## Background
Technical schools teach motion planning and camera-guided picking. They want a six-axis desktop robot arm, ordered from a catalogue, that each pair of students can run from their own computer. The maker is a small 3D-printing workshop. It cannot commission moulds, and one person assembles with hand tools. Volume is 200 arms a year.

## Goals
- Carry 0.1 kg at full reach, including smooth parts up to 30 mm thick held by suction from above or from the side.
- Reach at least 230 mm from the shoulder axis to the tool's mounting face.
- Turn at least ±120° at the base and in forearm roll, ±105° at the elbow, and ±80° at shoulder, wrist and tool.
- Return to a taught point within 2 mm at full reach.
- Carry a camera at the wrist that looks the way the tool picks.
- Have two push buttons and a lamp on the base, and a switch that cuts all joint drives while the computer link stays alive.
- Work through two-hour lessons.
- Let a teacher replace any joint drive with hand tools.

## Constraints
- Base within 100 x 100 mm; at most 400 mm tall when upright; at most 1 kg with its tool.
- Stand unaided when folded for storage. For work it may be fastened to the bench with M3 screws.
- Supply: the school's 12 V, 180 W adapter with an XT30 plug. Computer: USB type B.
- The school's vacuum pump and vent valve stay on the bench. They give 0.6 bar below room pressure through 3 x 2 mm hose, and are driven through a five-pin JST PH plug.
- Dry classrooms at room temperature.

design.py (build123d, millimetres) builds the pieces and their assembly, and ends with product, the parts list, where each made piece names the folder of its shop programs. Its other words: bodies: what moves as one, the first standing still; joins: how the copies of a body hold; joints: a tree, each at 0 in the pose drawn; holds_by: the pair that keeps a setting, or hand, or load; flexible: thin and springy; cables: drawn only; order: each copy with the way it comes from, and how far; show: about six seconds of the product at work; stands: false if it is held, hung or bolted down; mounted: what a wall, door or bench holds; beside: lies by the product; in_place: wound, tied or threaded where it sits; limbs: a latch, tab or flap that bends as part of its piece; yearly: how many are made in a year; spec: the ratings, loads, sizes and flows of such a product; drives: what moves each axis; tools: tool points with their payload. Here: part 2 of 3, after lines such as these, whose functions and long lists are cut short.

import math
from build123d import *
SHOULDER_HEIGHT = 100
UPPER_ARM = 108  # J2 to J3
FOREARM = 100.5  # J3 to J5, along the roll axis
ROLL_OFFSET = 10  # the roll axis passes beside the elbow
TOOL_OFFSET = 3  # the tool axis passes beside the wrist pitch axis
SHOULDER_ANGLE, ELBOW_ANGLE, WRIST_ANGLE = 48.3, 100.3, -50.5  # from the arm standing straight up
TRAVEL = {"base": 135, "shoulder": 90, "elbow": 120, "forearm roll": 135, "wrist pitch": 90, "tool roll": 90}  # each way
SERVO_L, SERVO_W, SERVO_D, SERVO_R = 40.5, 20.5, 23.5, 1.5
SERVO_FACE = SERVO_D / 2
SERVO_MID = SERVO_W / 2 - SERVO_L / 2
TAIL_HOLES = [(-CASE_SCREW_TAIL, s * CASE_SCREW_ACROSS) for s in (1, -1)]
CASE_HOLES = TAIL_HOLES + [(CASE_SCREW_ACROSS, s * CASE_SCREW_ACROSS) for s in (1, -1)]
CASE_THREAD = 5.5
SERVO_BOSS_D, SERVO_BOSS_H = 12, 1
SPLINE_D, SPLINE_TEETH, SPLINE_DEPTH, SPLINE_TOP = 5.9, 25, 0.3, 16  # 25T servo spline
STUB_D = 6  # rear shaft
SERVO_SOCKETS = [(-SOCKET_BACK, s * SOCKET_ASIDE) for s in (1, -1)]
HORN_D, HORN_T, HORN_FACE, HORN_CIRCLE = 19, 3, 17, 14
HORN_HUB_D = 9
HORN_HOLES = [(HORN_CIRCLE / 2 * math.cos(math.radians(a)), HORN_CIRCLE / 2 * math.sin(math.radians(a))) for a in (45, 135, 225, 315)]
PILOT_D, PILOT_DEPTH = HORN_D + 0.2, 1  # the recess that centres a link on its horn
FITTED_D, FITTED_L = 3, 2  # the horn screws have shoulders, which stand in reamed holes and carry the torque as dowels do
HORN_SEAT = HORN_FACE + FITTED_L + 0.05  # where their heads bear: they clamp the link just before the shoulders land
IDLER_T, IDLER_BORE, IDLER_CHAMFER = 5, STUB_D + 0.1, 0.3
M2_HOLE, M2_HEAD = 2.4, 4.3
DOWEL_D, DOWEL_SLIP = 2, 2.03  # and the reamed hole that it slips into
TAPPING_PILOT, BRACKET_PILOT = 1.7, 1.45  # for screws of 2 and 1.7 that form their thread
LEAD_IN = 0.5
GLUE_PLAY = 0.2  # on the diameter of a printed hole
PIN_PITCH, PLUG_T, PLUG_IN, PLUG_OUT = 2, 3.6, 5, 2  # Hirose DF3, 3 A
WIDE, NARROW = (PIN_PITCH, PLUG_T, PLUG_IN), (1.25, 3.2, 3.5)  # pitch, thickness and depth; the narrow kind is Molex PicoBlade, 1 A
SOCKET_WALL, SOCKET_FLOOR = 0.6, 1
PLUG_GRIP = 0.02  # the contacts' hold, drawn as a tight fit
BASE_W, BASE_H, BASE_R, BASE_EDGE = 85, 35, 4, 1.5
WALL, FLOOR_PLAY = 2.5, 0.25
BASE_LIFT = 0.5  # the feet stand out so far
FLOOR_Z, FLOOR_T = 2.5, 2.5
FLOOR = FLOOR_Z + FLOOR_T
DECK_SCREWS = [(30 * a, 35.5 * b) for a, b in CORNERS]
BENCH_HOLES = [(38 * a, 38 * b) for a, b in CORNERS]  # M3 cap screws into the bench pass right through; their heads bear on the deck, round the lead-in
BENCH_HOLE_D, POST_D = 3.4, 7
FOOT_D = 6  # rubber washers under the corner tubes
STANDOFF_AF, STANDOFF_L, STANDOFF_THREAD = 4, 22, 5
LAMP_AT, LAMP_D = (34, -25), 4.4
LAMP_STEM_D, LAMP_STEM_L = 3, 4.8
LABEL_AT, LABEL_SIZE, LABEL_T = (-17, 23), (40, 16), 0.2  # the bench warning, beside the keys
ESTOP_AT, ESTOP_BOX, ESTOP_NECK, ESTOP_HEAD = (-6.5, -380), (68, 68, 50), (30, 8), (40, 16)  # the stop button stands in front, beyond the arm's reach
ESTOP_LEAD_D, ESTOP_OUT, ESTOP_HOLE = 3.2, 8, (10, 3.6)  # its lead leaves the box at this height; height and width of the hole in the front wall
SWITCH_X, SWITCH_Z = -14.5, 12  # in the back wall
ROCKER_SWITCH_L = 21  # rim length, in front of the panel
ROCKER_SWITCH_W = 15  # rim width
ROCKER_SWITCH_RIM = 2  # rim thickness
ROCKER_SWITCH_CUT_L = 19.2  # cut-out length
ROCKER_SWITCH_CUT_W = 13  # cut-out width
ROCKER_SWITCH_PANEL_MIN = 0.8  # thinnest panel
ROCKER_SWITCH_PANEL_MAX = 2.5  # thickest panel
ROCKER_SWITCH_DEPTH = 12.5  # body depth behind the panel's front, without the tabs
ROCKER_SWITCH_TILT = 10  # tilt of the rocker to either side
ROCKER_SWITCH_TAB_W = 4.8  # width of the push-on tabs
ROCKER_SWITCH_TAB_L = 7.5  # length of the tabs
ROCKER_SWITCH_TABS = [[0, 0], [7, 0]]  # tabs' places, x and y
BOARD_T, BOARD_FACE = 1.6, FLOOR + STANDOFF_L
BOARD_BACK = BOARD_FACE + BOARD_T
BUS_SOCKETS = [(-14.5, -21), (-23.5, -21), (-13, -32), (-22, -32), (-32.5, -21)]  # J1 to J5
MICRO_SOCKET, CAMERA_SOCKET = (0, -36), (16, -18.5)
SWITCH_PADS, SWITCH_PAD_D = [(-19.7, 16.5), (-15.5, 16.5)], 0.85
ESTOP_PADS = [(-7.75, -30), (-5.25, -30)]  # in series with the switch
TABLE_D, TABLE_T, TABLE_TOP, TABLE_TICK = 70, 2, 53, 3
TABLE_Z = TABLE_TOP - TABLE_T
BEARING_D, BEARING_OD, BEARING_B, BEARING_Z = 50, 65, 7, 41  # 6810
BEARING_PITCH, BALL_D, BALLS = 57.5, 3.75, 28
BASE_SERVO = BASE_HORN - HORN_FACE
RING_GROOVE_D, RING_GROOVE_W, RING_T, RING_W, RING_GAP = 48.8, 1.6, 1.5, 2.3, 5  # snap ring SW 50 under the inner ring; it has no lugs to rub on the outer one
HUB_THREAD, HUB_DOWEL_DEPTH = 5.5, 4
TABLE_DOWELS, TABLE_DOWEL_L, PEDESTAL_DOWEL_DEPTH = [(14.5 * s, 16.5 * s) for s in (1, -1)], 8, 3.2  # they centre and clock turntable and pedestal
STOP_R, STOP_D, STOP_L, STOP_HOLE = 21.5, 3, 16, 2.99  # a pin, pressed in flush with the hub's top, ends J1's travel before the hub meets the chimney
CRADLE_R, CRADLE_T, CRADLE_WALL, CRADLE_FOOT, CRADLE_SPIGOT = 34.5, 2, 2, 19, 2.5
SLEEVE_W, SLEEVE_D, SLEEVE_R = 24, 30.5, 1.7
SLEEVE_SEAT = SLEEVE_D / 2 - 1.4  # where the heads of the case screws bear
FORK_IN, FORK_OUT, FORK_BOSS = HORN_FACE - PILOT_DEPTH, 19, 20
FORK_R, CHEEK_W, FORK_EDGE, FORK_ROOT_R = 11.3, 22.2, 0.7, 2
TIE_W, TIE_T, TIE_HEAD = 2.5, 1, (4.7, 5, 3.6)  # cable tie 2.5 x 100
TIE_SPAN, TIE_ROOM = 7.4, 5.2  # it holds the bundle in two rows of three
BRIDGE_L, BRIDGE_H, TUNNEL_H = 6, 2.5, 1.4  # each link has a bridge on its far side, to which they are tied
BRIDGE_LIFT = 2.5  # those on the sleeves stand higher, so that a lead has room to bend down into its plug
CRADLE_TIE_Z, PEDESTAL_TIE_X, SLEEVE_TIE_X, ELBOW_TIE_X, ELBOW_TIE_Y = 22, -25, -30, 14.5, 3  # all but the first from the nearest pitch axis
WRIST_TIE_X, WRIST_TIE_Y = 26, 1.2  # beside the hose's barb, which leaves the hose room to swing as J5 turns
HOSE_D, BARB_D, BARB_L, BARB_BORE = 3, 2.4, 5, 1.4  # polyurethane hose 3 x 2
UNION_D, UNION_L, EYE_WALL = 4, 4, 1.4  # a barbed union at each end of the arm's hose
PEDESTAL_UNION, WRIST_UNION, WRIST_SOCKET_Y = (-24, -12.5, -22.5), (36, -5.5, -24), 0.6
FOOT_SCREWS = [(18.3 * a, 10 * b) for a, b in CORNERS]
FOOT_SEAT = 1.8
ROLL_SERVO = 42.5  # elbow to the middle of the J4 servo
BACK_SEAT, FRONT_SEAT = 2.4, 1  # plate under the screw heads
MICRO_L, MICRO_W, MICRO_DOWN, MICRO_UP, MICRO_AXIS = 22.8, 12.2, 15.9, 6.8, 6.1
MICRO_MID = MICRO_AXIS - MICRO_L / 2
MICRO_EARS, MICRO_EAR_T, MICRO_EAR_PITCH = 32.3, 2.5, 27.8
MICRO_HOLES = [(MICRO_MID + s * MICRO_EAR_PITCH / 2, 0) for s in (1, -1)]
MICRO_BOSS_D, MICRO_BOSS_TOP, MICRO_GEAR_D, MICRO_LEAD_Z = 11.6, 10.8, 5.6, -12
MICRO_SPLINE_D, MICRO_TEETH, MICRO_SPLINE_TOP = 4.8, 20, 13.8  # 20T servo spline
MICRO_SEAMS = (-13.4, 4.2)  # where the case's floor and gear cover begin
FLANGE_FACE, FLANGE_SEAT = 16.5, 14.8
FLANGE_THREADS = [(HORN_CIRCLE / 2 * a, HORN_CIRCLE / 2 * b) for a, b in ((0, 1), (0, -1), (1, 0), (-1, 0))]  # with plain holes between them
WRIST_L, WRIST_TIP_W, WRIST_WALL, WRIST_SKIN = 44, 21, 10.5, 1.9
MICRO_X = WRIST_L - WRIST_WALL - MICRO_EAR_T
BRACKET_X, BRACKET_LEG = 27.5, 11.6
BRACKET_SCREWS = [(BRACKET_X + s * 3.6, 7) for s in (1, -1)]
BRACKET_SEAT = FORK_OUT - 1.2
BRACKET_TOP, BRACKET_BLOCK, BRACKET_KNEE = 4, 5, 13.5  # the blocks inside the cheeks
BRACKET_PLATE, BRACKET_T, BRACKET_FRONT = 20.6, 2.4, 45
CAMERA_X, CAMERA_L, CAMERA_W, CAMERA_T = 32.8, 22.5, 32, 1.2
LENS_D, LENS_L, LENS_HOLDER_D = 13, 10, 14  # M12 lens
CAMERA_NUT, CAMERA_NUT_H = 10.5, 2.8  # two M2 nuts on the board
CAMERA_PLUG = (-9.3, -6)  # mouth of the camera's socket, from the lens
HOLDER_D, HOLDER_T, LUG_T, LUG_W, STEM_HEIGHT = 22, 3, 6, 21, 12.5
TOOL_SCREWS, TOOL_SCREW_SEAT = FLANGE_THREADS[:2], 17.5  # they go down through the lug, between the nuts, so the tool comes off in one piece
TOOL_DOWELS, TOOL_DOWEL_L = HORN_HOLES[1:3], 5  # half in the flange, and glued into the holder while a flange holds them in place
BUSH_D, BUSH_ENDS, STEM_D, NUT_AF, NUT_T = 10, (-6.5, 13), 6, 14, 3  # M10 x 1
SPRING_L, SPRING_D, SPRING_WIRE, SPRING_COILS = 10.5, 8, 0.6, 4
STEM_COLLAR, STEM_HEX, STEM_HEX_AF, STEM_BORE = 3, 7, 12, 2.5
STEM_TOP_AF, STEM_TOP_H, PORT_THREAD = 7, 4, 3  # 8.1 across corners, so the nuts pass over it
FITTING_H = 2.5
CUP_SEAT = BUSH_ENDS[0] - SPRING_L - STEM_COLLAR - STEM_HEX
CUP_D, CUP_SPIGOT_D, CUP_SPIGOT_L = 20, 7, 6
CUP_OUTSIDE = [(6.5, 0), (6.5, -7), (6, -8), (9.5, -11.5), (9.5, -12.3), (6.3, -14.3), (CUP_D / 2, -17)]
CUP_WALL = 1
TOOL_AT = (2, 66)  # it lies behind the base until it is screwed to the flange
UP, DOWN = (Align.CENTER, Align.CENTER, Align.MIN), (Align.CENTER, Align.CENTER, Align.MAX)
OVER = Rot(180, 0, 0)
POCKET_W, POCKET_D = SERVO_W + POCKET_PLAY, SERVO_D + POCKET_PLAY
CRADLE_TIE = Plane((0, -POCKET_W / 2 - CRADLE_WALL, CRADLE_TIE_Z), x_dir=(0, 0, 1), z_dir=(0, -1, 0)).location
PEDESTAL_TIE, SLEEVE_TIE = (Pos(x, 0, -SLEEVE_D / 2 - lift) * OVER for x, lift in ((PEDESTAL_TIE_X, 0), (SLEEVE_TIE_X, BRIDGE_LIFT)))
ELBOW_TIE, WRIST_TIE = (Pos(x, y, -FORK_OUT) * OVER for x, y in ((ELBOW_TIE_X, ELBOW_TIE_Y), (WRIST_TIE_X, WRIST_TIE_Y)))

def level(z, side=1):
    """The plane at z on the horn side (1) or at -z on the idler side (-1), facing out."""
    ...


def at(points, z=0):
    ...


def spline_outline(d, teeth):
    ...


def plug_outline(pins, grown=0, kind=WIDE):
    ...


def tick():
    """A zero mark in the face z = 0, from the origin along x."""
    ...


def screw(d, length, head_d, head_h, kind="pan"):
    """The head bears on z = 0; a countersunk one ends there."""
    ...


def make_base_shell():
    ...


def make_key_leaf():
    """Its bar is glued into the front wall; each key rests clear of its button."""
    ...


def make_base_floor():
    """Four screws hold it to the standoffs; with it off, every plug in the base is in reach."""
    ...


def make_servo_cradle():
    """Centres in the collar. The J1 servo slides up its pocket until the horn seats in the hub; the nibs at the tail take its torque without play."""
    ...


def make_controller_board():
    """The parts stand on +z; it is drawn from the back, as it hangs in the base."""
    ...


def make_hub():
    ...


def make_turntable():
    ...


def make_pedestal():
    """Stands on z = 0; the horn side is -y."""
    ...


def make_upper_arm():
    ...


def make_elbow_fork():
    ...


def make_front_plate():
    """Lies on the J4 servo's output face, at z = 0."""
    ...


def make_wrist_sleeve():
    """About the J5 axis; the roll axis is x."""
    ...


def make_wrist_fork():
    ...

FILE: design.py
def make_camera_bracket():
    """In the wrist fork's coordinates."""
    under, block, leg = WRIST_TIP_W / 2 + 0.35, FORK_IN - BRACKET_BLOCK, CAMERA_W / 2 + 0.25
    back = BRACKET_X - BRACKET_LEG / 2
    with BuildPart() as bracket:
        with BuildSketch(Plane.YZ.offset(BRACKET_X)):
            Polygon((BRACKET_TOP, block), (BRACKET_KNEE, block), (BRACKET_KNEE + 2, leg), (BRACKET_PLATE, leg), (BRACKET_PLATE, FORK_OUT),
                    (under, FORK_OUT), (under, FORK_IN), (BRACKET_TOP + LEAD_IN, FORK_IN), (BRACKET_TOP, FORK_IN - LEAD_IN), align=None)
            mirror(about=Plane.XZ)
        extrude(amount=BRACKET_LEG / 2, both=True)
        with BuildSketch(Plane.XZ.offset(-BRACKET_PLATE)) as plate:
            with Locations(((back + BRACKET_FRONT) / 2, 0)):
                Rectangle(BRACKET_FRONT - back, 2 * FORK_OUT)
            fillet(plate.vertices().group_by(Axis.X)[-1], 1)
            with Locations((CAMERA_X, 0)):  # the lens slides in from the front
                Circle(LENS_HOLDER_D / 2 + 0.15, mode=Mode.SUBTRACT)
                Rectangle(BRACKET_FRONT, LENS_HOLDER_D + 0.3, align=(Align.MIN, Align.CENTER), mode=Mode.SUBTRACT)
                with GridLocations(0, 2 * CAMERA_NUT, 1, 2):
                    Circle(M2_HOLE / 2, mode=Mode.SUBTRACT)
        extrude(amount=-BRACKET_T)
        with Locations(*BRACKET_SCREWS):
            Cylinder(BRACKET_PILOT / 2, 2 * FORK_IN, mode=Mode.SUBTRACT)
    return bracket.part


def make_idler():
    """Turns on a servo's rear shaft and carries the far cheek."""
    with BuildPart() as idler:
        Cylinder(HORN_D / 2, IDLER_T, align=UP)
        Hole(IDLER_BORE / 2)
        chamfer(idler.edges().filter_by(GeomType.CIRCLE), IDLER_CHAMFER)
        with Locations(*HORN_HOLES):
            Hole(1)  # M2
    return idler.part


def make_cup_holder():
    """z = 0 is the flange's face; the recess centres it and two dowels clock it."""
    with BuildPart() as holder:
        with Locations((0, 0, HOLDER_T)):
            Cylinder(HOLDER_D / 2, HOLDER_T + PILOT_DEPTH, align=DOWN)
        fillet(holder.faces().sort_by(Axis.Z)[-1].edges(), FORK_EDGE)
        with BuildSketch(Plane.YZ):
            Rectangle(LUG_W, STEM_HEIGHT, align=(Align.CENTER, Align.MIN))
            with Locations((0, STEM_HEIGHT)):
                Circle(LUG_W / 2)
                Circle(BUSH_D / 2 + 0.15, mode=Mode.SUBTRACT)
        extrude(amount=LUG_T / 2, both=True)
        Cylinder(PILOT_D / 2, PILOT_DEPTH, align=DOWN, mode=Mode.SUBTRACT)
        with Locations(*at(TOOL_SCREWS, TOOL_SCREW_SEAT)):
            Cylinder(M2_HOLE / 2, TOOL_SCREW_SEAT, align=DOWN, mode=Mode.SUBTRACT)
            Cylinder(M2_HEAD / 2, LUG_W, align=UP, mode=Mode.SUBTRACT)
        with Locations(*TOOL_DOWELS):
            Cylinder((DOWEL_D + GLUE_PLAY) / 2, HOLDER_T, align=UP, mode=Mode.SUBTRACT)
        add(Pos(HOLDER_D / 2, 0, -PILOT_DEPTH) * Rot(0, -90, 0) * tick(), mode=Mode.SUBTRACT)  # set at this mark, the cup points the way the camera looks
    return holder.part


# ======== Bought units
def make_servo_case():
    with BuildPart() as case:
        with BuildSketch():
            with Locations((SERVO_MID, 0)):
                RectangleRounded(SERVO_L, SERVO_W, SERVO_R)
        extrude(amount=SERVO_FACE, both=True)
        with Locations(level(SERVO_FACE)):
            Cylinder(SERVO_BOSS_D / 2, SERVO_BOSS_H, align=UP)
            Cylinder(SPLINE_D / 2 + 0.05, 2 * CASE_THREAD, mode=Mode.SUBTRACT)
        with Locations(level(SERVO_FACE, -1)):
            Cylinder(STUB_D / 2, HORN_FACE - SERVO_FACE - 0.5, align=UP)
        chamfer(case.faces().sort_by(Axis.Z)[0].edges(), 0.4)
        for side in (1, -1):
            with Locations(level(SERVO_FACE, side)), Locations(*CASE_HOLES):
                Cylinder(0.8, CASE_THREAD, align=DOWN, mode=Mode.SUBTRACT)
        with BuildSketch(level(SERVO_FACE, -1)):
            with Locations(*SERVO_SOCKETS):
                add(plug_outline(3), rotation=90)
        extrude(amount=-PLUG_IN, mode=Mode.SUBTRACT)
    return case.part


def output_shaft(d, teeth, foot, neck, top, thread):
    with BuildPart() as output:
        with Locations((0, 0, foot)):
            Cylinder(d / 2, neck - foot, align=UP)
        extrude(spline_outline(d, teeth).moved(Pos(0, 0, neck)), top - neck)
        with Locations((0, 0, top)):
            Cylinder(thread / 2, 6.5, align=DOWN, mode=Mode.SUBTRACT)
    return output.part


def disc_horn(d, teeth, face, spline_top, threads=HORN_HOLES):
    with BuildPart() as horn:
        with Locations((0, 0, face)):
            Cylinder(HORN_D / 2, HORN_T, align=DOWN)
        chamfer(horn.edges().filter_by(GeomType.CIRCLE), 0.3)
        with Locations((0, 0, face - HORN_T)):
            Cylinder(HORN_HUB_D / 2, face - HORN_T - spline_top + 2.8, align=DOWN)
        extrude(spline_outline(d, teeth).moved(Pos(0, 0, spline_top)), -3, mode=Mode.SUBTRACT)
        with Locations(*at(threads, face)):
            Hole(1)  # M2
    return horn.part


def make_servo_output():
    return output_shaft(SPLINE_D, SPLINE_TEETH, SERVO_FACE - CASE_THREAD, SERVO_FACE + SERVO_BOSS_H, SPLINE_TOP, 2.5)


def make_horn():
    with BuildPart() as horn:
        add(disc_horn(SPLINE_D, SPLINE_TEETH, HORN_FACE, SPLINE_TOP))
        Hole(1.35)
    return horn.part


def make_micro_case():
    with BuildPart() as case:
        with BuildSketch(Plane.XY.offset(-MICRO_DOWN)):
            with Locations((MICRO_MID, 0)):
                RectangleRounded(MICRO_L, MICRO_W, 0.7)
        extrude(amount=MICRO_DOWN + MICRO_UP)
        fillet(case.faces().sort_by(Axis.Z)[0].edges(), 0.5)
        with BuildSketch(*[Plane.XY.offset(z) for z in MICRO_SEAMS]):
            with Locations((MICRO_MID, 0)):
                Rectangle(MICRO_L + 1, MICRO_W + 1)
                RectangleRounded(MICRO_L - 0.5, MICRO_W - 0.5, 0.5, mode=Mode.SUBTRACT)
        extrude(amount=0.25, mode=Mode.SUBTRACT)
        with BuildSketch():
            with Locations((MICRO_MID, 0)):
                RectangleRounded(MICRO_EARS, MICRO_W, 2)
            with Locations(*MICRO_HOLES):
                Circle(1.05, mode=Mode.SUBTRACT)
        extrude(amount=MICRO_EAR_T)
        with BuildSketch(Plane.XY.offset(MICRO_UP)):
            Circle(MICRO_BOSS_D / 2)
            with Locations((-MICRO_BOSS_D / 2 - 1, 0)):
                Circle(MICRO_GEAR_D / 2)
        extrude(amount=MICRO_BOSS_TOP - MICRO_UP)
        with Locations((0, 0, MICRO_BOSS_TOP)):
            Cylinder(MICRO_SPLINE_D / 2 + 0.05, MICRO_BOSS_TOP - MICRO_UP, align=DOWN, mode=Mode.SUBTRACT)
    return case.part


def make_micro_output():
    return output_shaft(MICRO_SPLINE_D, MICRO_TEETH, MICRO_UP, MICRO_BOSS_TOP, MICRO_SPLINE_TOP, 2)


def make_tool_flange():
    with BuildPart() as flange:
        add(disc_horn(MICRO_SPLINE_D, MICRO_TEETH, FLANGE_FACE, MICRO_SPLINE_TOP, FLANGE_THREADS))
        with Locations((0, 0, FLANGE_FACE)):
            CounterBoreHole(1.1, M2_HEAD / 2, FLANGE_FACE - FLANGE_SEAT)
            with Locations(*HORN_HOLES):
                Hole(DOWEL_SLIP / 2)
    return flange.part


def bearing_ring(bore, outside):
    with BuildPart() as ring:
        with BuildSketch(Plane.XZ) as section:
            with Locations(((bore + outside) / 4, BEARING_B / 2)):
                Rectangle((outside - bore) / 2, BEARING_B)
            chamfer(section.vertices(), 0.3)
            with Locations((BEARING_PITCH / 2, BEARING_B / 2)):
                Circle(0.52 * BALL_D, mode=Mode.SUBTRACT)
        revolve(axis=Axis.Z)
    return ring.part


def make_bearing_outer_ring():
    return bearing_ring(BEARING_PITCH + 0.6 * BALL_D, BEARING_OD)


def make_bearing_inner_ring():
    return bearing_ring(BEARING_D, BEARING_PITCH - 0.6 * BALL_D)


def make_bearing_balls():
    with BuildPart() as balls:
        with BuildSketch(Plane.XZ):  # cage
            with Locations((BEARING_PITCH / 2, BEARING_B / 2 + 0.2 * BALL_D)):
                Rectangle(0.35 * BALL_D, 0.8 * BALL_D)
        revolve(axis=Axis.Z)
        with Locations((0, 0, BEARING_B / 2)), PolarLocations(BEARING_PITCH / 2, BALLS):
            Sphere(BALL_D / 2)
    return balls.part


def make_snap_ring():
    with BuildPart() as ring:
        with BuildSketch():
            Circle(RING_GROOVE_D / 2 + RING_W)
            Circle(RING_GROOVE_D / 2, mode=Mode.SUBTRACT)
            Rectangle(RING_GROOVE_D, RING_GAP, align=(Align.MIN, Align.CENTER), mode=Mode.SUBTRACT)
        extrude(amount=RING_T)
    return ring.part


def make_camera_board():
    """The lens looks along +z; the board's face on that side is z = 0."""
    with BuildPart() as board:
        with BuildSketch():
            RectangleRounded(CAMERA_L, CAMERA_W, 1)
        extrude(amount=-CAMERA_T)
        with BuildSketch(Plane.XY.offset(-CAMERA_T)):  # USB bridge, flash, crystal and regulator
            for x, y, w, d in ((4, 0, 7, 7), (-5, -6, 5, 4), (7, -11.5, 3.2, 2.5), (7, 11.5, 3, 1.6), (7, 14, 2, 1.2), (-5, 13, 2, 1.2)):
                with Locations((x, y)):
                    Rectangle(w, d)
        extrude(amount=-1)
        with Locations((0, 0, -CAMERA_T)), GridLocations(0, 2 * CAMERA_NUT, 1, 2):
            Cylinder(1.8, CAMERA_NUT_H, align=DOWN)
            Cylinder(1, 2 * CAMERA_NUT_H, mode=Mode.SUBTRACT)
        with Locations(CAMERA_MOUTH * Pos(0, 0, -PLUG_IN - SOCKET_FLOOR)):
            add(socket(4))
    return board.part


def make_camera_lens():
    with BuildPart() as lens:
        Cylinder(LENS_HOLDER_D / 2, BRACKET_T + 1.5, align=UP)
        Cylinder(6, LENS_L, align=UP)
        with Locations((0, 0, LENS_L)):
            Cylinder(LENS_D / 2, 4, align=DOWN)
        fillet(lens.faces().sort_by(Axis.Z)[-1].edges(), 1)
        with Locations((0, 0, LENS_L)):
            Cone(2, 4.5, 1.5, align=DOWN, mode=Mode.SUBTRACT)
    return lens.part


def plug(pins, kind=WIDE):
    """z = 0 is its socket's mouth."""
    depth = kind[2]
    with BuildPart() as housing:
        extrude(plug_outline(pins, 0, kind).moved(Pos(0, 0, -depth)), depth + PLUG_OUT)
        extrude(plug_outline(pins, PLUG_GRIP, kind).moved(Pos(0, 0, -depth)), depth)
        extrude(plug_outline(pins, 0.4, kind).moved(Pos(0, 0, PLUG_OUT - 1)), 1)  # finger rim
    return housing.part


def socket(pins, kind=WIDE):
    with BuildPart() as housing:
        extrude(plug_outline(pins, SOCKET_WALL, kind), SOCKET_FLOOR + kind[2])
        extrude(plug_outline(pins, 0, kind).moved(Pos(0, 0, SOCKET_FLOOR)), kind[2], mode=Mode.SUBTRACT)
    return housing.part


def make_bus_plug():
    return plug(3)


def make_camera_plug():
    return plug(4)


def make_micro_plug():
    return plug(3, NARROW)


def make_micro_socket():
    return socket(3, NARROW)


def make_wrist_socket():
    return socket(3, NARROW)


def make_bus_socket():
    return socket(3)


def make_camera_socket():
    return socket(4)


def make_light_pipe():
    with BuildPart() as pipe:
        Cylinder(LAMP_D / 2, 0.6, align=UP)
        fillet(pipe.faces().sort_by(Axis.Z)[-1].edges(), 0.4)
        Cylinder(LAMP_STEM_D / 2, LAMP_STEM_L, align=DOWN)
    return pipe.part


def make_warning_label():
    """Its print isn't drawn."""
    with BuildPart() as label:
        with BuildSketch():
            RectangleRounded(*LABEL_SIZE, 1)
        extrude(amount=LABEL_T)
    return label.part


def make_stop_box():
    """Stands on z = 0; its bottom and its contact aren't drawn."""
    length, width, height = ESTOP_BOX
    with BuildPart() as box:
        with BuildSketch():
            RectangleRounded(length, width, 4)
        extrude(amount=height)
        with BuildSketch():
            RectangleRounded(length - 2 * WALL, width - 2 * WALL, 2)
        extrude(amount=height - WALL, mode=Mode.SUBTRACT)
    return box.part


def make_stop_button():
    with BuildPart() as button:
        Cylinder(ESTOP_NECK[0] / 2, ESTOP_NECK[1], align=UP)
        with Locations((0, 0, ESTOP_NECK[1])):
            Cylinder(ESTOP_HEAD[0] / 2, ESTOP_HEAD[1], align=UP)
        fillet(button.faces().sort_by(Axis.Z)[-1].edges(), 3)
    return button.part


def make_rocker_switch_housing():
    with BuildPart() as housing:
        with Locations((0, 0, ROCKER_SWITCH_RIM / 2)):
            Box(ROCKER_SWITCH_L, ROCKER_SWITCH_W, ROCKER_SWITCH_RIM)
        fillet(housing.edges().filter_by(Axis.Z), 1)
        chamfer(housing.faces().sort_by(Axis.Z)[-1].edges(), 0.5)
        with Locations((0, 0, -ROCKER_SWITCH_DEPTH / 2)):
            Box(ROCKER_SWITCH_CUT_L - 0.3, ROCKER_SWITCH_CUT_W - 0.3, ROCKER_SWITCH_DEPTH)
        with BuildSketch(Plane.XZ):  # snap wedges at both ends; their slopes take every panel thickness
            end = ROCKER_SWITCH_CUT_L / 2 - 0.2
            Polygon((end, -ROCKER_SWITCH_PANEL_MIN), (end + 0.75, -ROCKER_SWITCH_PANEL_MAX - 0.4), (end, -ROCKER_SWITCH_DEPTH * 0.65), align=None)
            mirror(about=Plane.YZ)
        extrude(amount=ROCKER_SWITCH_CUT_W * 0.22, both=True)
        with Locations((0, 0, -2.5 - ROCKER_SWITCH_L / 10)):  # well for the rocker
            Box(ROCKER_SWITCH_CUT_L - 2.3, ROCKER_SWITCH_CUT_W - 1.7, ROCKER_SWITCH_L, align=(Align.CENTER, Align.CENTER, Align.MIN), mode=Mode.SUBTRACT)
        with Locations(Location((0, 0, ROCKER_SWITCH_RIM / 2), (90, 0, 0))):
            Cylinder(0.65, ROCKER_SWITCH_CUT_W - 0.8, mode=Mode.SUBTRACT)  # the rocker's pivots snap in here
        with Locations(*[(x, y, -ROCKER_SWITCH_DEPTH - ROCKER_SWITCH_TAB_L / 2) for x, y in ROCKER_SWITCH_TABS]):
            Box(0.8, ROCKER_SWITCH_TAB_W, ROCKER_SWITCH_TAB_L)
        with Locations(*[Location((x, y, -ROCKER_SWITCH_DEPTH - ROCKER_SWITCH_TAB_L * 0.6), (0, 90, 0)) for x, y in ROCKER_SWITCH_TABS]):
            Cylinder(ROCKER_SWITCH_TAB_W / 7, 2, mode=Mode.SUBTRACT)
    return housing.part


def make_rocker_switch_rocker():
    r, slope = ROCKER_SWITCH_CUT_L / 2 - 1.3, math.tan(math.radians(ROCKER_SWITCH_TILT))
    top = ROCKER_SWITCH_RIM / 2 + 0.3  # height of the V's bottom above the pivot
    with BuildPart() as level:
        with BuildSketch(Plane.XZ):
            Circle(r)
            Polygon((0, top), (r, top + r * slope), (r, -2), (-r, -2), (-r, top + r * slope), align=None, mode=Mode.INTERSECT)
        extrude(amount=ROCKER_SWITCH_CUT_W / 2 - 1, both=True)
        with Locations(Location((0, 0, 0), (90, 0, 0))):
            Cylinder(0.6, ROCKER_SWITCH_CUT_W - 0.9)
        with BuildSketch(Plane(Location((0.55 * r, 0, top + 0.55 * r * slope), (0, -ROCKER_SWITCH_TILT, 0)))):
            Rectangle(r * 0.4, 0.6)  # I: on
        extrude(amount=-0.2, mode=Mode.SUBTRACT)
        with BuildSketch(Plane(Location((-0.55 * r, 0, top + 0.55 * r * slope), (0, ROCKER_SWITCH_TILT, 0)))):
            Circle(r * 0.2)  # O: off
            Circle(r * 0.2 - 0.5, mode=Mode.SUBTRACT)
        extrude(amount=-0.2, mode=Mode.SUBTRACT)
    with BuildPart() as rocker:
        with Locations(Location((0, 0, ROCKER_SWITCH_RIM / 2), (0, -ROCKER_SWITCH_TILT, 0))):
            add(level.part)
    return rocker.part


def make_cable_tie():
    """As it lies round a bridge and its leads."""
    top = BRIDGE_H + TIE_ROOM
    with BuildPart() as tie:
        with BuildSketch(Plane.YZ):
            with Locations((0, (TUNNEL_H + top) / 2)):
                RectangleRounded(TIE_SPAN + 2 * TIE_T, top - TUNNEL_H + 2 * TIE_T, TIE_T)
                Rectangle(TIE_SPAN, top - TUNNEL_H, mode=Mode.SUBTRACT)
        extrude(amount=TIE_W / 2, both=True)
        with Locations((0, 0, top)):
            Box(*TIE_HEAD, align=UP)
    return tie.part


def make_foot():
    with BuildPart() as foot:
        Cylinder(FOOT_D / 2, BASE_LIFT, align=UP)
        Hole(BENCH_HOLE_D / 2)
    return foot.part


def make_standoff():
    with BuildPart() as standoff:
        with BuildSketch():
            RegularPolygon(STANDOFF_AF / 2, 6, major_radius=False)
        extrude(amount=STANDOFF_L)
        with Locations((0, 0, 0), (0, 0, STANDOFF_L)):
            Cylinder(1, 2 * STANDOFF_THREAD, mode=Mode.SUBTRACT)  # M2
    return standoff.part


def dowel(length, d=DOWEL_D):
    with BuildPart() as pin:
        Cylinder(d / 2, length, align=UP)
        chamfer(pin.edges().filter_by(GeomType.CIRCLE), 0.2)
    return pin.part


def make_table_dowel():
    return dowel(TABLE_DOWEL_L)


def make_tool_dowel():
    return dowel(TOOL_DOWEL_L)


def make_stop_pin():
    return dowel(STOP_L, STOP_D)


def barb():
    """Stands on z = 0, not yet bored."""
    with BuildPart() as nipple:
        Cylinder(HOSE_D / 3, BARB_L, align=UP)
        with Locations((0, 0, BARB_L)):
            Cone(BARB_D / 2, HOSE_D / 3, BARB_L / 2, align=DOWN)
    return nipple.part


def make_hose_union():
    with BuildPart() as union:
        Cylinder(UNION_D / 2, UNION_L)
        with Locations(level(UNION_L / 2), level(UNION_L / 2, -1)):
            add(barb())
        Hole(BARB_BORE / 2)
    return union.part


def make_hose_fitting():
    with BuildPart() as fitting:
        with BuildSketch():
            RegularPolygon(STEM_TOP_AF / 2, 6, major_radius=False)
        extrude(amount=FITTING_H)
        Cylinder(2.5, PORT_THREAD, align=DOWN)  # M5
        with Locations((0, 0, FITTING_H)):
            add(barb())
        Hole(BARB_BORE / 2)
    return fitting.part


def make_guide_bush():
    with BuildPart() as bush:
        with Locations((0, 0, BUSH_ENDS[0])):
            Cylinder(BUSH_D / 2, BUSH_ENDS[1] - BUSH_ENDS[0], align=UP)
        chamfer(bush.edges().filter_by(GeomType.CIRCLE), 0.5)
        Hole(STEM_D / 2 + 0.03)
    return bush.part


def make_bush_nut():
    with BuildPart() as nut:
        with BuildSketch():
            RegularPolygon(NUT_AF / 2, 6, major_radius=False, rotation=30)
            Circle(BUSH_D / 2, mode=Mode.SUBTRACT)
        extrude(amount=NUT_T)
    return nut.part


def make_suction_stem():
    with BuildPart() as stem:
        with Locations((0, 0, CUP_SEAT)):
            Cylinder(CUP_SPIGOT_D / 2, CUP_SPIGOT_L, align=DOWN)
            Cylinder(SPRING_D / 2 + 0.5, STEM_HEX + STEM_COLLAR, align=UP)
            Cylinder(STEM_D / 2, BUSH_ENDS[1] - CUP_SEAT, align=UP)
        for z, across, height in ((CUP_SEAT, STEM_HEX_AF, STEM_HEX), (BUSH_ENDS[1], STEM_TOP_AF, STEM_TOP_H)):
            with BuildSketch(Plane.XY.offset(z)):
                RegularPolygon(across / 2, 6, major_radius=False)
            extrude(amount=height)
        with Locations((0, 0, BUSH_ENDS[1] + STEM_TOP_H)):  # M5 port
            CounterBoreHole(STEM_BORE / 2, 2.5, PORT_THREAD + 0.6)
    return stem.part


def make_stem_spring():
    coil = Helix((SPRING_L - SPRING_WIRE) / SPRING_COILS, SPRING_L - SPRING_WIRE, (SPRING_D - SPRING_WIRE) / 2, center=(0, 0, SPRING_WIRE / 2))
    with BuildPart() as spring:
        with BuildSketch(Plane(coil @ 0, z_dir=coil % 0)):
            Circle(SPRING_WIRE / 2)
        sweep(path=coil, is_frenet=True)
    return spring.part


def make_bellows_cup():
    with BuildPart() as cup:
        with BuildSketch(Plane.XZ):
            Polygon(*CUP_OUTSIDE, *[(r - CUP_WALL * 1.4, z) for r, z in reversed(CUP_OUTSIDE[2:])], (CUP_SPIGOT_D / 2, -CUP_SPIGOT_L), (CUP_SPIGOT_D / 2, 0), align=None)
        revolve(axis=Axis.Z)
    return cup.part


def make_case_screw():
    return screw(1.6, 6, 3.2, 1.3)


def make_plate_screw():
    return screw(1.6, 5, 3.2, 1.3)


def make_horn_screw():
    with BuildPart() as part:
        add(screw(2, FITTED_L + HORN_T, 4, 1.6))
        Cylinder(FITTED_D / 2 - 0.01, FITTED_L, align=DOWN)
    return part.part


def make_tool_screw():
    return screw(2, 20, 4, 1.6)


def make_pan_screw():
    return screw(2, 6, 4, 1.6)


def make_foot_screw():
    return screw(2, 8, 4, 1.6)


def make_centre_screw():
    return screw(2.5, 6, 4.5, 2.5, "cap")


def make_deck_screw():
    return screw(2, 12, 4.5, 1.24, "sunk")


def make_tapping_screw():
    return screw(2, 7, 3.8, 1.66, "tapping")


def make_bracket_screw():
    return screw(1.7, 6, 3.2, 1.41, "tapping")


# ======== Where each servo and link lies
DESK = Location()
BASE_SEAT = Pos(0, 0, BASE_SERVO)
SHOULDER_SEAT = Pos(0, 0, SHOULDER_HEIGHT) * Rot(90, 0, 0) * Rot(0, 0, 90)
UPPER = SHOULDER_SEAT * Rot(0, 0, SHOULDER_ANGLE)
ELBOW_SEAT = UPPER * Pos(UPPER_ARM, 0, 0)
FORE = ELBOW_SEAT * Rot(0, 0, ELBOW_ANGLE)
ROLL_SEAT = FORE * Plane.YZ.location * Pos(ROLL_OFFSET, 0, ROLL_SERVO)
WRIST_SEAT = FORE * Pos(FOREARM, ROLL_OFFSET, 0)

WRIST = WRIST_SEAT * Rot(0, 0, WRIST_ANGLE)
TOOL_SEAT = WRIST * Plane.YZ.location * Pos(TOOL_OFFSET, 0, MICRO_X)
CAMERA = WRIST * Pos(CAMERA_X, BRACKET_PLATE, 0) * Rot(-90, 0, 0)
CAMERA_MOUTH = Plane((CAMERA_PLUG[0], -CAMERA_PLUG[1], -CAMERA_T - PLUG_T / 2 - SOCKET_WALL), x_dir=(0, 1, 0), z_dir=(-1, 0, 0)).location
SWITCH = Pos(SWITCH_X, BASE_W / 2, SWITCH_Z) * Rot(-90, 0, 0)
SWITCHED_ON = Pos(0, 0, ROCKER_SWITCH_RIM / 2) * Rot(0, 2 * ROCKER_SWITCH_TILT, 0) * Pos(0, 0, -ROCKER_SWITCH_RIM / 2)
ESTOP = Pos(*ESTOP_AT, 0)
TOOL_HEEL = TOOL_DOWELS[0][0] - DOWEL_D / 2 + 0.2  # it leans on its dowels' tips and the cup's lip
TOOL_LEAN = math.degrees(math.atan2(TOOL_DOWEL_L / 2 + STEM_HEIGHT - CUP_D / 2, TOOL_HEEL - CUP_SEAT - CUP_OUTSIDE[-1][1]))
TOOL = Pos(*TOOL_AT, 0) * Rot(0, -TOOL_LEAN, 0) * Pos(-TOOL_HEEL, 0, TOOL_DOWEL_L / 2)
STEM = TOOL * Pos(0, 0, STEM_HEIGHT) * Rot(0, 90, 0)
FITTING = STEM * Pos(0, 0, BUSH_ENDS[1] + STEM_TOP_H)
UNIONS = [SHOULDER_SEAT * Pos(*PEDESTAL_UNION) * Plane.YZ.location, WRIST * Pos(*WRIST_UNION) * Plane.YZ.location]
BARB_TIP = Pos(0, 0, UNION_L / 2 + BARB_L)
WRIST_SOCKET = WRIST * Pos(WRIST_UNION[0] - UNION_L / 2, WRIST_SOCKET_Y, WRIST_UNION[2]) * Plane.YZ.location
TIES = [CRADLE_TIE, SHOULDER_SEAT * PEDESTAL_TIE, ELBOW_SEAT * SLEEVE_TIE, FORE * ELBOW_TIE, WRIST_SEAT * SLEEVE_TIE, WRIST * WRIST_TIE]

SEATS = [BASE_SEAT, SHOULDER_SEAT, ELBOW_SEAT, ROLL_SEAT, WRIST_SEAT]  # J1 to J5: the cases
OUTPUTS = [BASE_SEAT, UPPER, FORE, ROLL_SEAT, WRIST]  # and their outputs
PITCH_SEATS, FORKS = [SHOULDER_SEAT, ELBOW_SEAT, WRIST_SEAT], [UPPER, FORE, WRIST]


def places(frame, points, z):
    return [frame * Pos(x, y, z) for x, y in points]


def servo_socket(seat, k):
    return seat * OVER * Pos(*SERVO_SOCKETS[k], SERVO_FACE) * Rot(0, 0, 90)


def on_board(point, turn=0):
    return Pos(*point, BOARD_FACE) * OVER * Rot(0, 0, turn)


def mouth(socket_place, kind=WIDE):
    return socket_place * Pos(0, 0, SOCKET_FLOOR + kind[2])


SERVO_PLUGS = [servo_socket(seat, k) for seat, k in zip(SEATS, (0, 0, 0, 1, 1))]  # each servo's second socket stays empty
BOARD_PLUGS = [mouth(on_board(p, 90)) for p in BUS_SOCKETS]
MICRO_PLUGS = [mouth(on_board(MICRO_SOCKET), NARROW), mouth(WRIST_SOCKET, NARROW)]
CAMERA_PLUGS = [mouth(on_board(CAMERA_SOCKET)), CAMERA * CAMERA_MOUTH]

if __name__ == "__main__":
    case, output, horn, idler, bus_plug, camera_plug = make_servo_case(), make_servo_output(), make_horn(), make_idler(), make_bus_plug(), make_camera_plug()
    case_screw, plate_screw, horn_screw, pan_screw, foot_screw = make_case_screw(), make_plate_screw(), make_horn_screw(), make_pan_screw(), make_foot_screw()
    centre_screw, deck_screw, tapping_screw, bracket_screw, tool_screw = make_centre_screw(), make_deck_screw(), make_tapping_screw(), make_bracket_screw(), make_tool_screw()
    foot, standoff, bus_socket, bush_nut, cable_tie = make_foot(), make_standoff(), make_bus_socket(), make_bush_nut(), make_cable_tie()
    micro_plug, hose_union, table_dowel, tool_dowel = make_micro_plug(), make_hose_union(), make_table_dowel(), make_tool_dowel()
    assembly = Compound(children=[
        Pos(0, 0, FLOOR_Z) * make_base_floor(),  # Base floor-1
        Location() * make_base_shell(),  # Base shell-1
        Location() * make_key_leaf(),  # Key leaf-1
        Location() * make_servo_cradle(),  # Servo cradle-1
        Pos(0, 0, BOARD_BACK) * OVER * make_controller_board(),  # Controller board-1
        *[on_board(p, 90) * bus_socket for p in BUS_SOCKETS],  # Bus socket
        on_board(MICRO_SOCKET) * make_micro_socket(),  # Micro socket-1
        on_board(CAMERA_SOCKET) * make_camera_socket(),  # Camera socket-1
        Pos(*LAMP_AT, BASE_H) * make_light_pipe(),  # Light pipe-1
        Pos(LABEL_AT[0], -BASE_W / 2, LABEL_AT[1]) * Rot(90, 0, 0) * make_warning_label(),  # Warning label-1
        ESTOP * make_stop_box(),  # Stop box-1
        ESTOP * Pos(0, 0, ESTOP_BOX[2]) * make_stop_button(),  # Stop button-1
        SWITCH * make_rocker_switch_housing(),  # Switch housing-1
        SWITCH * SWITCHED_ON * make_rocker_switch_rocker(),  # Switch rocker-1
        *[place * foot for place in places(DESK, BENCH_HOLES, 0)],  # Foot
        *[place * standoff for place in places(DESK, DECK_SCREWS, FLOOR)],  # Standoff
        Pos(0, 0, BEARING_Z) * make_bearing_outer_ring(),  # Bearing outer ring-1
        Pos(0, 0, BEARING_Z) * make_bearing_balls(),  # Bearing balls-1
        Pos(0, 0, BEARING_Z) * make_bearing_inner_ring(),  # Bearing inner ring-1
        DESK * make_hub(),  # Hub-1
        Pos(STOP_R, 0, TABLE_Z - STOP_L) * make_stop_pin(),  # Stop pin-1
        Pos(0, 0, BEARING_Z - RING_T) * make_snap_ring(),  # Snap ring-1
        *[place * table_dowel for place in places(DESK, TABLE_DOWELS, TABLE_Z - HUB_DOWEL_DEPTH)],  # Table dowel
        Pos(0, 0, TABLE_Z) * make_turntable(),  # Turntable-1
        Pos(0, 0, TABLE_TOP) * make_pedestal(),  # Pedestal-1
        UPPER * make_upper_arm(),  # Upper arm-1
        FORE * make_elbow_fork(),  # Elbow fork-1
        ROLL_SEAT * Pos(0, 0, SERVO_FACE) * make_front_plate(),  # Front plate-1
        WRIST_SEAT * make_wrist_sleeve(),  # Wrist sleeve-1
        WRIST * make_wrist_fork(),  # Wrist fork-1
        WRIST * make_camera_bracket(),  # Camera bracket-1
        CAMERA * make_camera_board(),  # Camera board-1
        CAMERA * make_camera_lens(),  # Camera lens-1
        *[seat * case for seat in SEATS],  # Servo case
        *[frame * output for frame in OUTPUTS],  # Servo output
        *[frame * horn for frame in OUTPUTS],  # Horn
        *[fork * Pos(0, 0, -HORN_FACE) * idler for fork in FORKS],  # Idler
        TOOL_SEAT * make_micro_case(),  # Micro servo case-1
        TOOL_SEAT * make_micro_output(),  # Micro servo output-1
        TOOL_SEAT * make_tool_flange(),  # Tool flange-1
        *[place * bus_plug for place in SERVO_PLUGS + BOARD_PLUGS],  # Bus plug
        *[place * camera_plug for place in CAMERA_PLUGS],  # Camera plug
        *[place * micro_plug for place in MICRO_PLUGS],  # Micro plug
        WRIST_SOCKET * make_wrist_socket(),  # Wrist socket-1
        *[place * hose_union for place in UNIONS],  # Hose union
        *[place * case_screw for seat in PITCH_SEATS for side in (seat, seat * OVER) for place in places(side, TAIL_HOLES, SLEEVE_SEAT)],  # Case screw
        *[place * case_screw for place in places(ROLL_SEAT * OVER, CASE_HOLES, SERVO_FACE + BACK_SEAT)],  # Case screw
        *[place * plate_screw for place in places(ROLL_SEAT, CASE_HOLES, SERVO_FACE + FRONT_SEAT)],  # Plate screw
        *[place * horn_screw for frame in OUTPUTS for place in places(frame, HORN_HOLES, HORN_SEAT)],  # Horn screw
        *[frame * Pos(0, 0, HORN_FACE) * centre_screw for frame in OUTPUTS],  # Centre screw
        *[place * pan_screw for fork in FORKS for place in places(fork * OVER, HORN_HOLES, HORN_SEAT)],  # Pan screw
        *[CAMERA * Pos(0, s * CAMERA_NUT, BRACKET_T) * pan_screw for s in (1, -1)],  # Pan screw
        TOOL_SEAT * Pos(0, 0, FLANGE_SEAT) * pan_screw,  # Pan screw
        *[Pos(x, y, FLOOR_Z) * OVER * pan_screw for x, y in DECK_SCREWS],  # Pan screw
        *[place * foot_screw for place in places(DESK, FOOT_SCREWS, TABLE_TOP + FOOT_SEAT)],  # Foot screw
        *[Pos(x, y, BASE_H) * deck_screw for x, y in DECK_SCREWS],  # Deck screw
        *[place * tapping_screw for place in places(TOOL_SEAT * OVER, MICRO_HOLES, 0)],  # Tapping screw
        *[WRIST * Pos(x, y, 0) * side * Pos(0, 0, BRACKET_SEAT) * bracket_screw for side in (Location(), OVER) for x, y in BRACKET_SCREWS],  # Bracket screw
        *[place * cable_tie for place in TIES],  # Cable tie
        *[place * tool_screw for place in places(TOOL, TOOL_SCREWS, TOOL_SCREW_SEAT)],  # Tool screw
        *[place * tool_dowel for place in places(TOOL, TOOL_DOWELS, -TOOL_DOWEL_L / 2)],  # Tool dowel
        TOOL * make_cup_holder(),  # Cup holder-1
        STEM * make_guide_bush(),  # Guide bush-1
        *[STEM * side * Pos(0, 0, LUG_T / 2) * bush_nut for side in (Location(), OVER)],  # Bush nut
        STEM * make_suction_stem(),  # Suction stem-1
        FITTING * make_hose_fitting(),  # Hose fitting-1
        STEM * Pos(0, 0, BUSH_ENDS[0] - SPRING_L) * make_stem_spring(),  # Stem spring-1
        STEM * Pos(0, 0, CUP_SEAT) * make_bellows_cup(),  # Bellows cup-1
    ])


def copies(name, *numbers):
    return [f"{name}-{n}" for n in numbers]


def run(name, first, count):
    return copies(name, *range(first, first + count))


def point(frame, x=0, y=0, z=0):
    return [round(v, 3) for v in (frame * Pos(x, y, z)).position]


def way(frame, x=0, y=0, z=0):
    return [round(v, 6) for v in (frame * Pos(x, y, z)).position - frame.position]


def thread(d, pitch, x, y, start, end, male=False):
    return {"male": male, "d": d, "pitch": pitch, "from": [x, y, start], "to": [x, y, end]}


def horn_threads(face, holes=HORN_HOLES):
    return [thread(2, 0.4, x, y, face, face - HORN_T) for x, y in holes]


def printed(folder):
    return {"folder": folder, "material": "resin", "finish": "#e2ddcc plastic"}


def black_screw(size):
    return {"bought": size, "finish": "blackened steel"}


def axis(name, on, moves, frame, drawn=0):
    return {"name": name, "type": "hinge", "on": on, "moves": moves, "at": point(frame), "axis": way(frame, z=1), "range": [-TRAVEL[name] - drawn, TRAVEL[name] - drawn]}


def put(names, frame=DESK, x=0, y=0, z=1, travel=15):
    return {"put": names, "from": way(frame, x, y, z), "travel": travel}


def servo(n):
    return [f"Servo case-{n}", f"Servo output-{n}"]


def on_horn(n):
    """What turns with the output of servo n."""
    return [f"Servo output-{n}", f"Horn-{n}", f"Centre screw-{n}", *run("Horn screw", 4 * n - 3, 4)]


def sleeve_steps(n, k):
    """Servo n goes into the k-th sleeve, and takes horn, idler and the plug of its lead."""
    seat = SEATS[n - 1]
    return [put(servo(n), seat, x=1, z=0, travel=40), put(run("Case screw", 4 * k - 3, 2), seat), put(run("Case screw", 4 * k - 1, 2), seat, z=-1),
            put([f"Horn-{n}"], seat), put([f"Idler-{k}"], seat, z=-1), put([f"Bus plug-{n}"], seat, z=-1)]


def fork_steps(fork, n, k):
    """The k-th fork slides over horn and idler of servo n."""
    frame = OUTPUTS[n - 1]
    return [put([fork], frame, x=1, z=0, travel=40), put([*run("Horn screw", 4 * n - 3, 4), f"Centre screw-{n}"], frame), put(run("Pan screw", 4 * k - 3, 4), frame, z=-1)]


BUS_SERVO = "bus servo 40 x 20, double shaft, 12 V 2.7 A, metal gears 345:1, 12-bit magnetic encoder, 0.98 N m rated, 2.9 N m stall"
MICRO_SERVO = "micro bus servo 23 x 12, 6 V 0.8 A, metal gears, 300 deg potentiometer read to 10 bits, 0.07 N m rated, 0.23 N m stall"
BEARING = "thin section bearing 50 x 65 x 7, radial, 6.1 kN"
CAMERA_UNIT = "USB camera module 1280 x 720, 5 V 0.2 A, M12 lens"
ROCKER = "rectangular rocker switch 21 x 15, cut-out 19.2 x 13, 1-pole, 10 A"
STOP_UNIT = "latching stop button 40, red, in a yellow box 68 x 68 x 50, 1 normally closed contact, turn to release"
PLUNGER = "sprung suction stem M10 x 1, stroke 6, with bellows cup 20"
SUCTION_TOOL = ["Cup holder-1", *run("Tool screw", 1, 2), *run("Tool dowel", 1, 2), "Guide bush-1", *run("Bush nut", 1, 2), "Suction stem-1", "Hose fitting-1", "Stem spring-1", "Bellows cup-1"]


def off(place):
    """Where the wires leave a plug."""
    return place * Pos(0, 0, PLUG_OUT)


def held(body, frame, *points):
    return [[body, point(frame, *p)] for p in points]


def lead(d, start, end, between, finish="black rubber"):
    """A cable from one place to another, leaving each along its z. start, end: (body, place)."""
    return {"d": d, "finish": finish, "through": [[start[0], point(start[1]), way(start[1], z=1)], *between, [end[0], point(end[1]), way(end[1], z=-1)]]}


def course(body, frame, *points):
    """Points (x, z) or (x, z, y) of the bundle's middle; it runs along x on the idler side."""
    return [(body, frame * Pos(x, y[0] if y else 0, z)) for x, z, *y in points]


# The leads climb in one bundle from tie to tie. It arches over each pitch axis, twists inside the pedestal as J1 turns, and has a loop of slack for J4
LEAD_D, THIN_D = 2.2, 2
RISER = Rot(90, 0, 0) * Rot(0, 0, 90)
ON_PEDESTAL, ON_SLEEVE, ON_FORK = (-z - BRIDGE_H - LEAD_D for z in (SLEEVE_D / 2, SLEEVE_D / 2 + BRIDGE_LIFT, FORK_OUT))
STRETCHES = [
    course("base", RISER, (CRADLE_TIE_Z, POCKET_W / 2 + CRADLE_WALL + BRIDGE_H + LEAD_D)),
    course("base", RISER, (28, 16.6), (34, 14.2), (41, 14.7), (47, 14.2)) + course("turret", RISER, (53, 12.3), (58.1, 4.5), (60.8, -3), (61.9, -10), (63.6, -15), (69.5, -19.7))
    + course("turret", SHOULDER_SEAT, (PEDESTAL_TIE_X, ON_PEDESTAL)),
    course("turret", SHOULDER_SEAT, (-17, -20.7, 1.3), (-9, -23.8, -0.8))
    + course("upper arm", UPPER, (9, -33.4, -1.6), (21, -30.2), (30, -20.1), (38, -13.4), (44, -9.3), (51, -8.2), (58, -11.2), (64, -17.7), (71, -22.5))
    + course("upper arm", ELBOW_SEAT, (SLEEVE_TIE_X, ON_SLEEVE)),
    course("upper arm", ELBOW_SEAT, (-24.1, -24.1, -0.6), (-13.9, -34.9, -4.9)) + course("forearm", FORE, (-1.2, -36.2, 6.1), (2.9, -29.7, 0.7), (10, -24.4, 2.5), (ELBOW_TIE_X, ON_FORK, ELBOW_TIE_Y)),
    course("forearm", FORE, (22, -26.3, 3.5), (27.4, -33, 4), (29.5, -42, 5), (33.5, -51, 6), (42.5, -55.5, 7), (51.5, -51, 8), (55, -42, 9))
    + course("sleeve", WRIST_SEAT, (-43.3, -32.6, -0.5), (-38.5, -25.9), (SLEEVE_TIE_X, ON_SLEEVE)),
    course("sleeve", WRIST_SEAT, (-20, -24.5, 1.7), (-6, -30.5, 5)) + course("wrist", WRIST, (11, -29, 1.5), (WRIST_TIE_X, ON_FORK, WRIST_TIE_Y)),
]
LANES = {"J2": (-2.2, 1.1), "J3": (0.3, -1.1), "J4": (-2.2, -1.1), "J5": (2.6, -1.1), "J6": (0.3, 1.1), "camera": (2.6, 1.1), "hose": (-2.2, 1.5)}  # across the bundle and out from it


def tie_station(n):
    """Which of the bundle's points lies in the n-th tie."""
    return sum(map(len, STRETCHES[:n])) - 1


def in_lane(name, last, first=0):
    """The bundle's points from the first to the last, moved into one lead's lane."""
    aside, out = LANES[name]
    stations = [(body, place, k == len(stretch) - 1) for stretch in STRETCHES for k, (body, place) in enumerate(stretch)]
    points = []
    for k in range(first, last + 1):
        body, place, tied = stations[k]
        along = Vector(way(place, x=1)) if tied else (stations[k + 1][1].position - stations[k - 1][1].position).normalized()
        normal = Vector(way(place, y=1)).cross(along).normalized()
        moved = Pos(place.position + along.cross(normal) * aside + normal * out)
        points.append([body, point(moved), way(place, x=1)] if tied else [body, point(moved)])
    return points


def servo_lead(n, body, in_base, frame, *to_plug):
    """From its own socket on the board, through n + 1 ties, to servo n + 1."""
    return lead(LEAD_D, ("base", off(BOARD_PLUGS[n])), (body, off(SERVO_PLUGS[n])), held("base", DESK, *in_base) + in_lane(f"J{n + 1}", tie_station(n + 1)) + held(body, frame, *to_plug))


CABLES = [
    lead(1.4, ("base", off(BOARD_PLUGS[0])), ("base", off(SERVO_PLUGS[0])), held("base", DESK, (-14.8, -19.5, 10.2), (-18.1, -12.8, 6), (-17.7, -6.4, 7))),
    servo_lead(1, "turret", [(-20.8, -18.3, 11.3), (-9.3, -12.8, 7.8), (1.5, -16.8, 15.4)], SHOULDER_SEAT, (-20.3, -3, -19.3)),
    servo_lead(2, "upper arm", [(-11, -29.1, 11.9), (-5, -23, 11.1), (-1.1, -19.3, 15.4)], ELBOW_SEAT, (-20.6, -2.6, -19.8)),
    servo_lead(3, "forearm", [(-19, -30, 11), (-8, -25, 7.5), (0.7, -20.5, 13.2)], FORE, (21.2, -2.8, -21.6), (22.3, -8.7, -14.5), (21, -8.9, -2.2)),
    servo_lead(4, "sleeve", [(-29, -21, 11), (-15, -23, 7), (-4.5, -19, 13)], WRIST_SEAT, (-22, 3.2, -20.4)),
    lead(THIN_D, ("base", off(MICRO_PLUGS[0])), ("wrist", WRIST_SOCKET * OVER), held("base", DESK, (3.6, -33.8, 12.1), (3.6, -24, 7.9), (-0.8, -17.8, 13.7)) + in_lane("J6", tie_station(6))),
    lead(1.6, ("wrist", off(MICRO_PLUGS[1])), ("wrist", TOOL_SEAT * Pos(MICRO_AXIS, 0, MICRO_LEAD_Z) * Rot(0, 90, 0)),
         held("wrist", WRIST, (46.1, 5.5, -23.5), (41, 14.1, -22.5), (24.3, 13.9, -22.1), (18.3, 14.5, -14), (18.6, 14.6, -3.7))),
    lead(THIN_D, ("base", off(CAMERA_PLUGS[0])), ("wrist", off(CAMERA_PLUGS[1])),
         held("base", DESK, (14.4, -15.4, 10.8), (5.1, -10.5, 8.4), (-2.7, -15.3, 14.9)) + in_lane("camera", tie_station(6))
         + held("wrist", WRIST, (33.5, 8.4, -25.5), (30.9, 19.6, -26.2), (18, 21.2, -23.1), (12.7, 19.3, -15.5), (15.1, 18, -8.5))),
    # The hose is stiffer than the leads. It is tied only at each end of the J4 loop: it arches over the upper arm's tie, and passes beside the wrist's to its barb
    lead(HOSE_D, ("turret", UNIONS[0] * BARB_TIP), ("wrist", UNIONS[1] * OVER * BARB_TIP),
         held("turret", SHOULDER_SEAT, (-3.4, -5.8, -28.3)) + in_lane("hose", tie_station(3) - 2, first=tie_station(2) + 3)
         + held("upper arm", ELBOW_SEAT, (-33, -3.7, -31), (-20, -6.2, -41.7), (-8.8, -5.7, -44.3)) + held("forearm", FORE, (0.2, -0.9, -38.8), (5.5, -1.6, -29))
         + in_lane("hose", tie_station(5), first=tie_station(4))
         + held("sleeve", WRIST_SEAT, (-20.4, -0.5, -26.4), (-6.9, 1.3, -32.6)) + held("wrist", WRIST, (9.7, -1.5, -32.5)), "translucent white"),
    *[lead(1.2, ("base", SWITCH * Pos(*tab, -ROCKER_SWITCH_DEPTH - ROCKER_SWITCH_TAB_L) * OVER), ("base", on_board(pad)), held("base", DESK, middle))
      for tab, pad, middle in zip(ROCKER_SWITCH_TABS, SWITCH_PADS, ((-17.5, 16.8, 17), (-11.5, 16.8, 17)))],
    lead(ESTOP_LEAD_D, ("base", ESTOP * Pos(0, ESTOP_BOX[1] / 2, ESTOP_OUT) * Rot(-90, 0, 0)), ("base", on_board((ESTOP_AT[0], ESTOP_PADS[0][1]))),
         [["base", [ESTOP_AT[0], y, z], [0, 1, 0]] for y, z in ((-310, 2), (-80, 2), ((WALL - BASE_W) / 2, ESTOP_HOLE[0]))]),
    {"d": HOSE_D, "finish": "translucent white",  # the tool's own hose, long enough to loop round the tool at each end of J6; its free end lies on the bench
     "through": [["base", point(FITTING, z=FITTING_H + BARB_L), way(FITTING, z=1)], *held("base", DESK, (39, 70, 18), (45, 84, 12), (41, 100, 6), (24, 108, 3)), ["base", [-35, 106, HOSE_D / 2], [-1, 0, 0]]]},
]

product = {
    "name": "Six-axis desktop robot arm",
    "yearly": 200,
    "pieces": {
        "Base floor": {"folder": "base_floor", "material": "mild steel S235", "finish": "zinc steel"},
        "Base shell": printed("base_shell"),
        "Key leaf": printed("key_leaf"),
        "Servo cradle": printed("servo_cradle"),
        "Pedestal": printed("pedestal"),
        "Upper arm": printed("upper_arm"),
        "Elbow fork": printed("elbow_fork"),
        "Front plate": printed("front_plate"),
        "Wrist sleeve": printed("wrist_sleeve"),
        "Wrist fork": printed("wrist_fork"),
        "Camera bracket": printed("camera_bracket"),
        "Cup holder": printed("cup_holder"),
        "Hub": {"folder": "hub", "material": "aluminium 6061-T6", "finish": "aluminium", "threads": [thread(2, 0.4, x, y, TABLE_Z, TABLE_Z - HUB_THREAD) for x, y in FOOT_SCREWS]},
        "Turntable": {"folder": "turntable", "material": "acetal (POM)", "finish": "black plastic"},
        "Idler": {"folder": "idler", "material": "acetal (POM)", "finish": "white plastic", "threads": [thread(2, 0.4, x, y, 0, IDLER_T) for x, y in HORN_HOLES]},
        "Controller board": {"folder": "controller_board", "material": "FR4", "finish": "green"},
        "Servo case": {"bought": BUS_SERVO, "material": "aluminium", "finish": "black paint", "grams": 53.2,
                       "threads": [thread(1.6, 0.35, x, y, s * SERVO_FACE, s * (SERVO_FACE - CASE_THREAD)) for x, y in CASE_HOLES for s in (1, -1)]},
        "Servo output": {"bought": BUS_SERVO, "material": "steel", "finish": "steel", "grams": 1.8, "threads": [thread(2.5, 0.45, 0, 0, SPLINE_TOP, SPLINE_TOP - 6.5)]},
        "Horn": {"bought": "disc horn 25T, 19 mm, 4 x M2 on 14", "material": "aluminium", "finish": "aluminium", "grams": 2.2, "threads": horn_threads(HORN_FACE)},
        "Micro servo case": {"bought": MICRO_SERVO, "material": "pa6, glass-filled", "finish": "black plastic", "grams": 12.7},
        "Micro servo output": {"bought": MICRO_SERVO, "material": "brass", "finish": "brass", "grams": 0.7, "threads": [thread(2, 0.4, 0, 0, MICRO_SPLINE_TOP, MICRO_SPLINE_TOP - 6.5)]},
        "Tool flange": {"bought": "disc horn 20T, 19 mm, 4 x M2 and 4 plain holes on 14", "material": "aluminium", "finish": "aluminium", "grams": 2.4, "threads": horn_threads(FLANGE_FACE, FLANGE_THREADS)},
        "Bearing outer ring": {"bought": BEARING, "material": "bearing steel", "finish": "ground steel", "grams": 23.6},
        "Bearing inner ring": {"bought": BEARING, "material": "bearing steel", "finish": "ground steel", "grams": 20.7},
        "Bearing balls": {"bought": BEARING, "material": "steel balls in a brass cage", "finish": "brass", "grams": 6.9},
        "Snap ring": {"bought": "shaft snap ring SW 50, flat wire 2.3 x 1.5, groove 48.8 x 1.6", "material": "spring steel", "finish": "blackened steel", "grams": 4.2, "flexible": True},
        "Camera board": {"bought": CAMERA_UNIT, "material": "FR4", "finish": "#23261f plastic", "grams": 3.5,
                         "threads": [thread(2, 0.4, 0, s * CAMERA_NUT, 0, -CAMERA_T - CAMERA_NUT_H) for s in (1, -1)]},
        "Camera lens": {"bought": CAMERA_UNIT, "material": "ABS and glass", "finish": "black plastic", "grams": 3.5},
        "Bus plug": {"bought": "crimp plug 3-pin, 2.0 mm, keyed, 3 A (DF3-3S-2C)", "material": "pa66", "finish": "white plastic", "grams": 0.2},
        "Bus socket": {"bought": "board socket 3-pin, 2.0 mm, keyed, 3 A (DF3A-3P-2DSA)", "material": "pa66", "finish": "white plastic", "grams": 0.2},
        "Camera plug": {"bought": "crimp plug 4-pin, 2.0 mm, keyed, 3 A (DF3-4S-2C)", "material": "pa66", "finish": "white plastic", "grams": 0.25},
        "Camera socket": {"bought": "board socket 4-pin, 2.0 mm, keyed, 3 A (DF3A-4P-2DSA)", "material": "pa66", "finish": "white plastic", "grams": 0.25},
        "Micro plug": {"bought": "crimp plug 3-pin, 1.25 mm, keyed, 1 A (PicoBlade 51021)", "material": "pa66", "finish": "white plastic", "grams": 0.1},
        "Micro socket": {"bought": "board socket 3-pin, 1.25 mm, keyed, 1 A (PicoBlade 53047)", "material": "pa66", "finish": "white plastic", "grams": 0.1},
        "Wrist socket": {"bought": "in-line socket 3-pin, 1.25 mm, keyed, 1 A (PicoBlade 51047)", "material": "pa66", "finish": "white plastic", "grams": 0.1},
        "Light pipe": {"bought": "light pipe 3 x 4.8, flat head, green", "material": "PC", "finish": "#6cf08c plastic", "grams": 0.07},
        "Warning label": {"bought": "self-adhesive label 40 x 16, printed 'Run drives only with all 4 screws tight in bench'", "material": "PC", "finish": "#f2c200 plastic", "grams": 0.15},
        "Stop box": {"bought": STOP_UNIT, "material": "PC", "finish": "#f2c200 plastic", "grams": 69},
        "Stop button": {"bought": STOP_UNIT, "material": "PC", "finish": "#c8201c plastic", "grams": 31},
        "Switch housing": {"bought": ROCKER, "material": "pa66", "finish": "black plastic", "grams": 2.8},
        "Switch rocker": {"bought": ROCKER, "material": "pa66", "finish": "black plastic", "grams": 0.9},
        "Cable tie": {"bought": "cable tie 2.5 x 100, nylon, 80 N", "material": "pa66", "finish": "white plastic", "grams": 0.1, "flexible": True},
        "Hose union": {"bought": "barbed union for hose 3 x 2", "material": "brass", "finish": "nickel", "grams": 0.5},
        "Foot": {"bought": "self-adhesive rubber washer 6 x 3.4 x 0.5", "material": "rubber", "finish": "black rubber", "grams": 0.02},
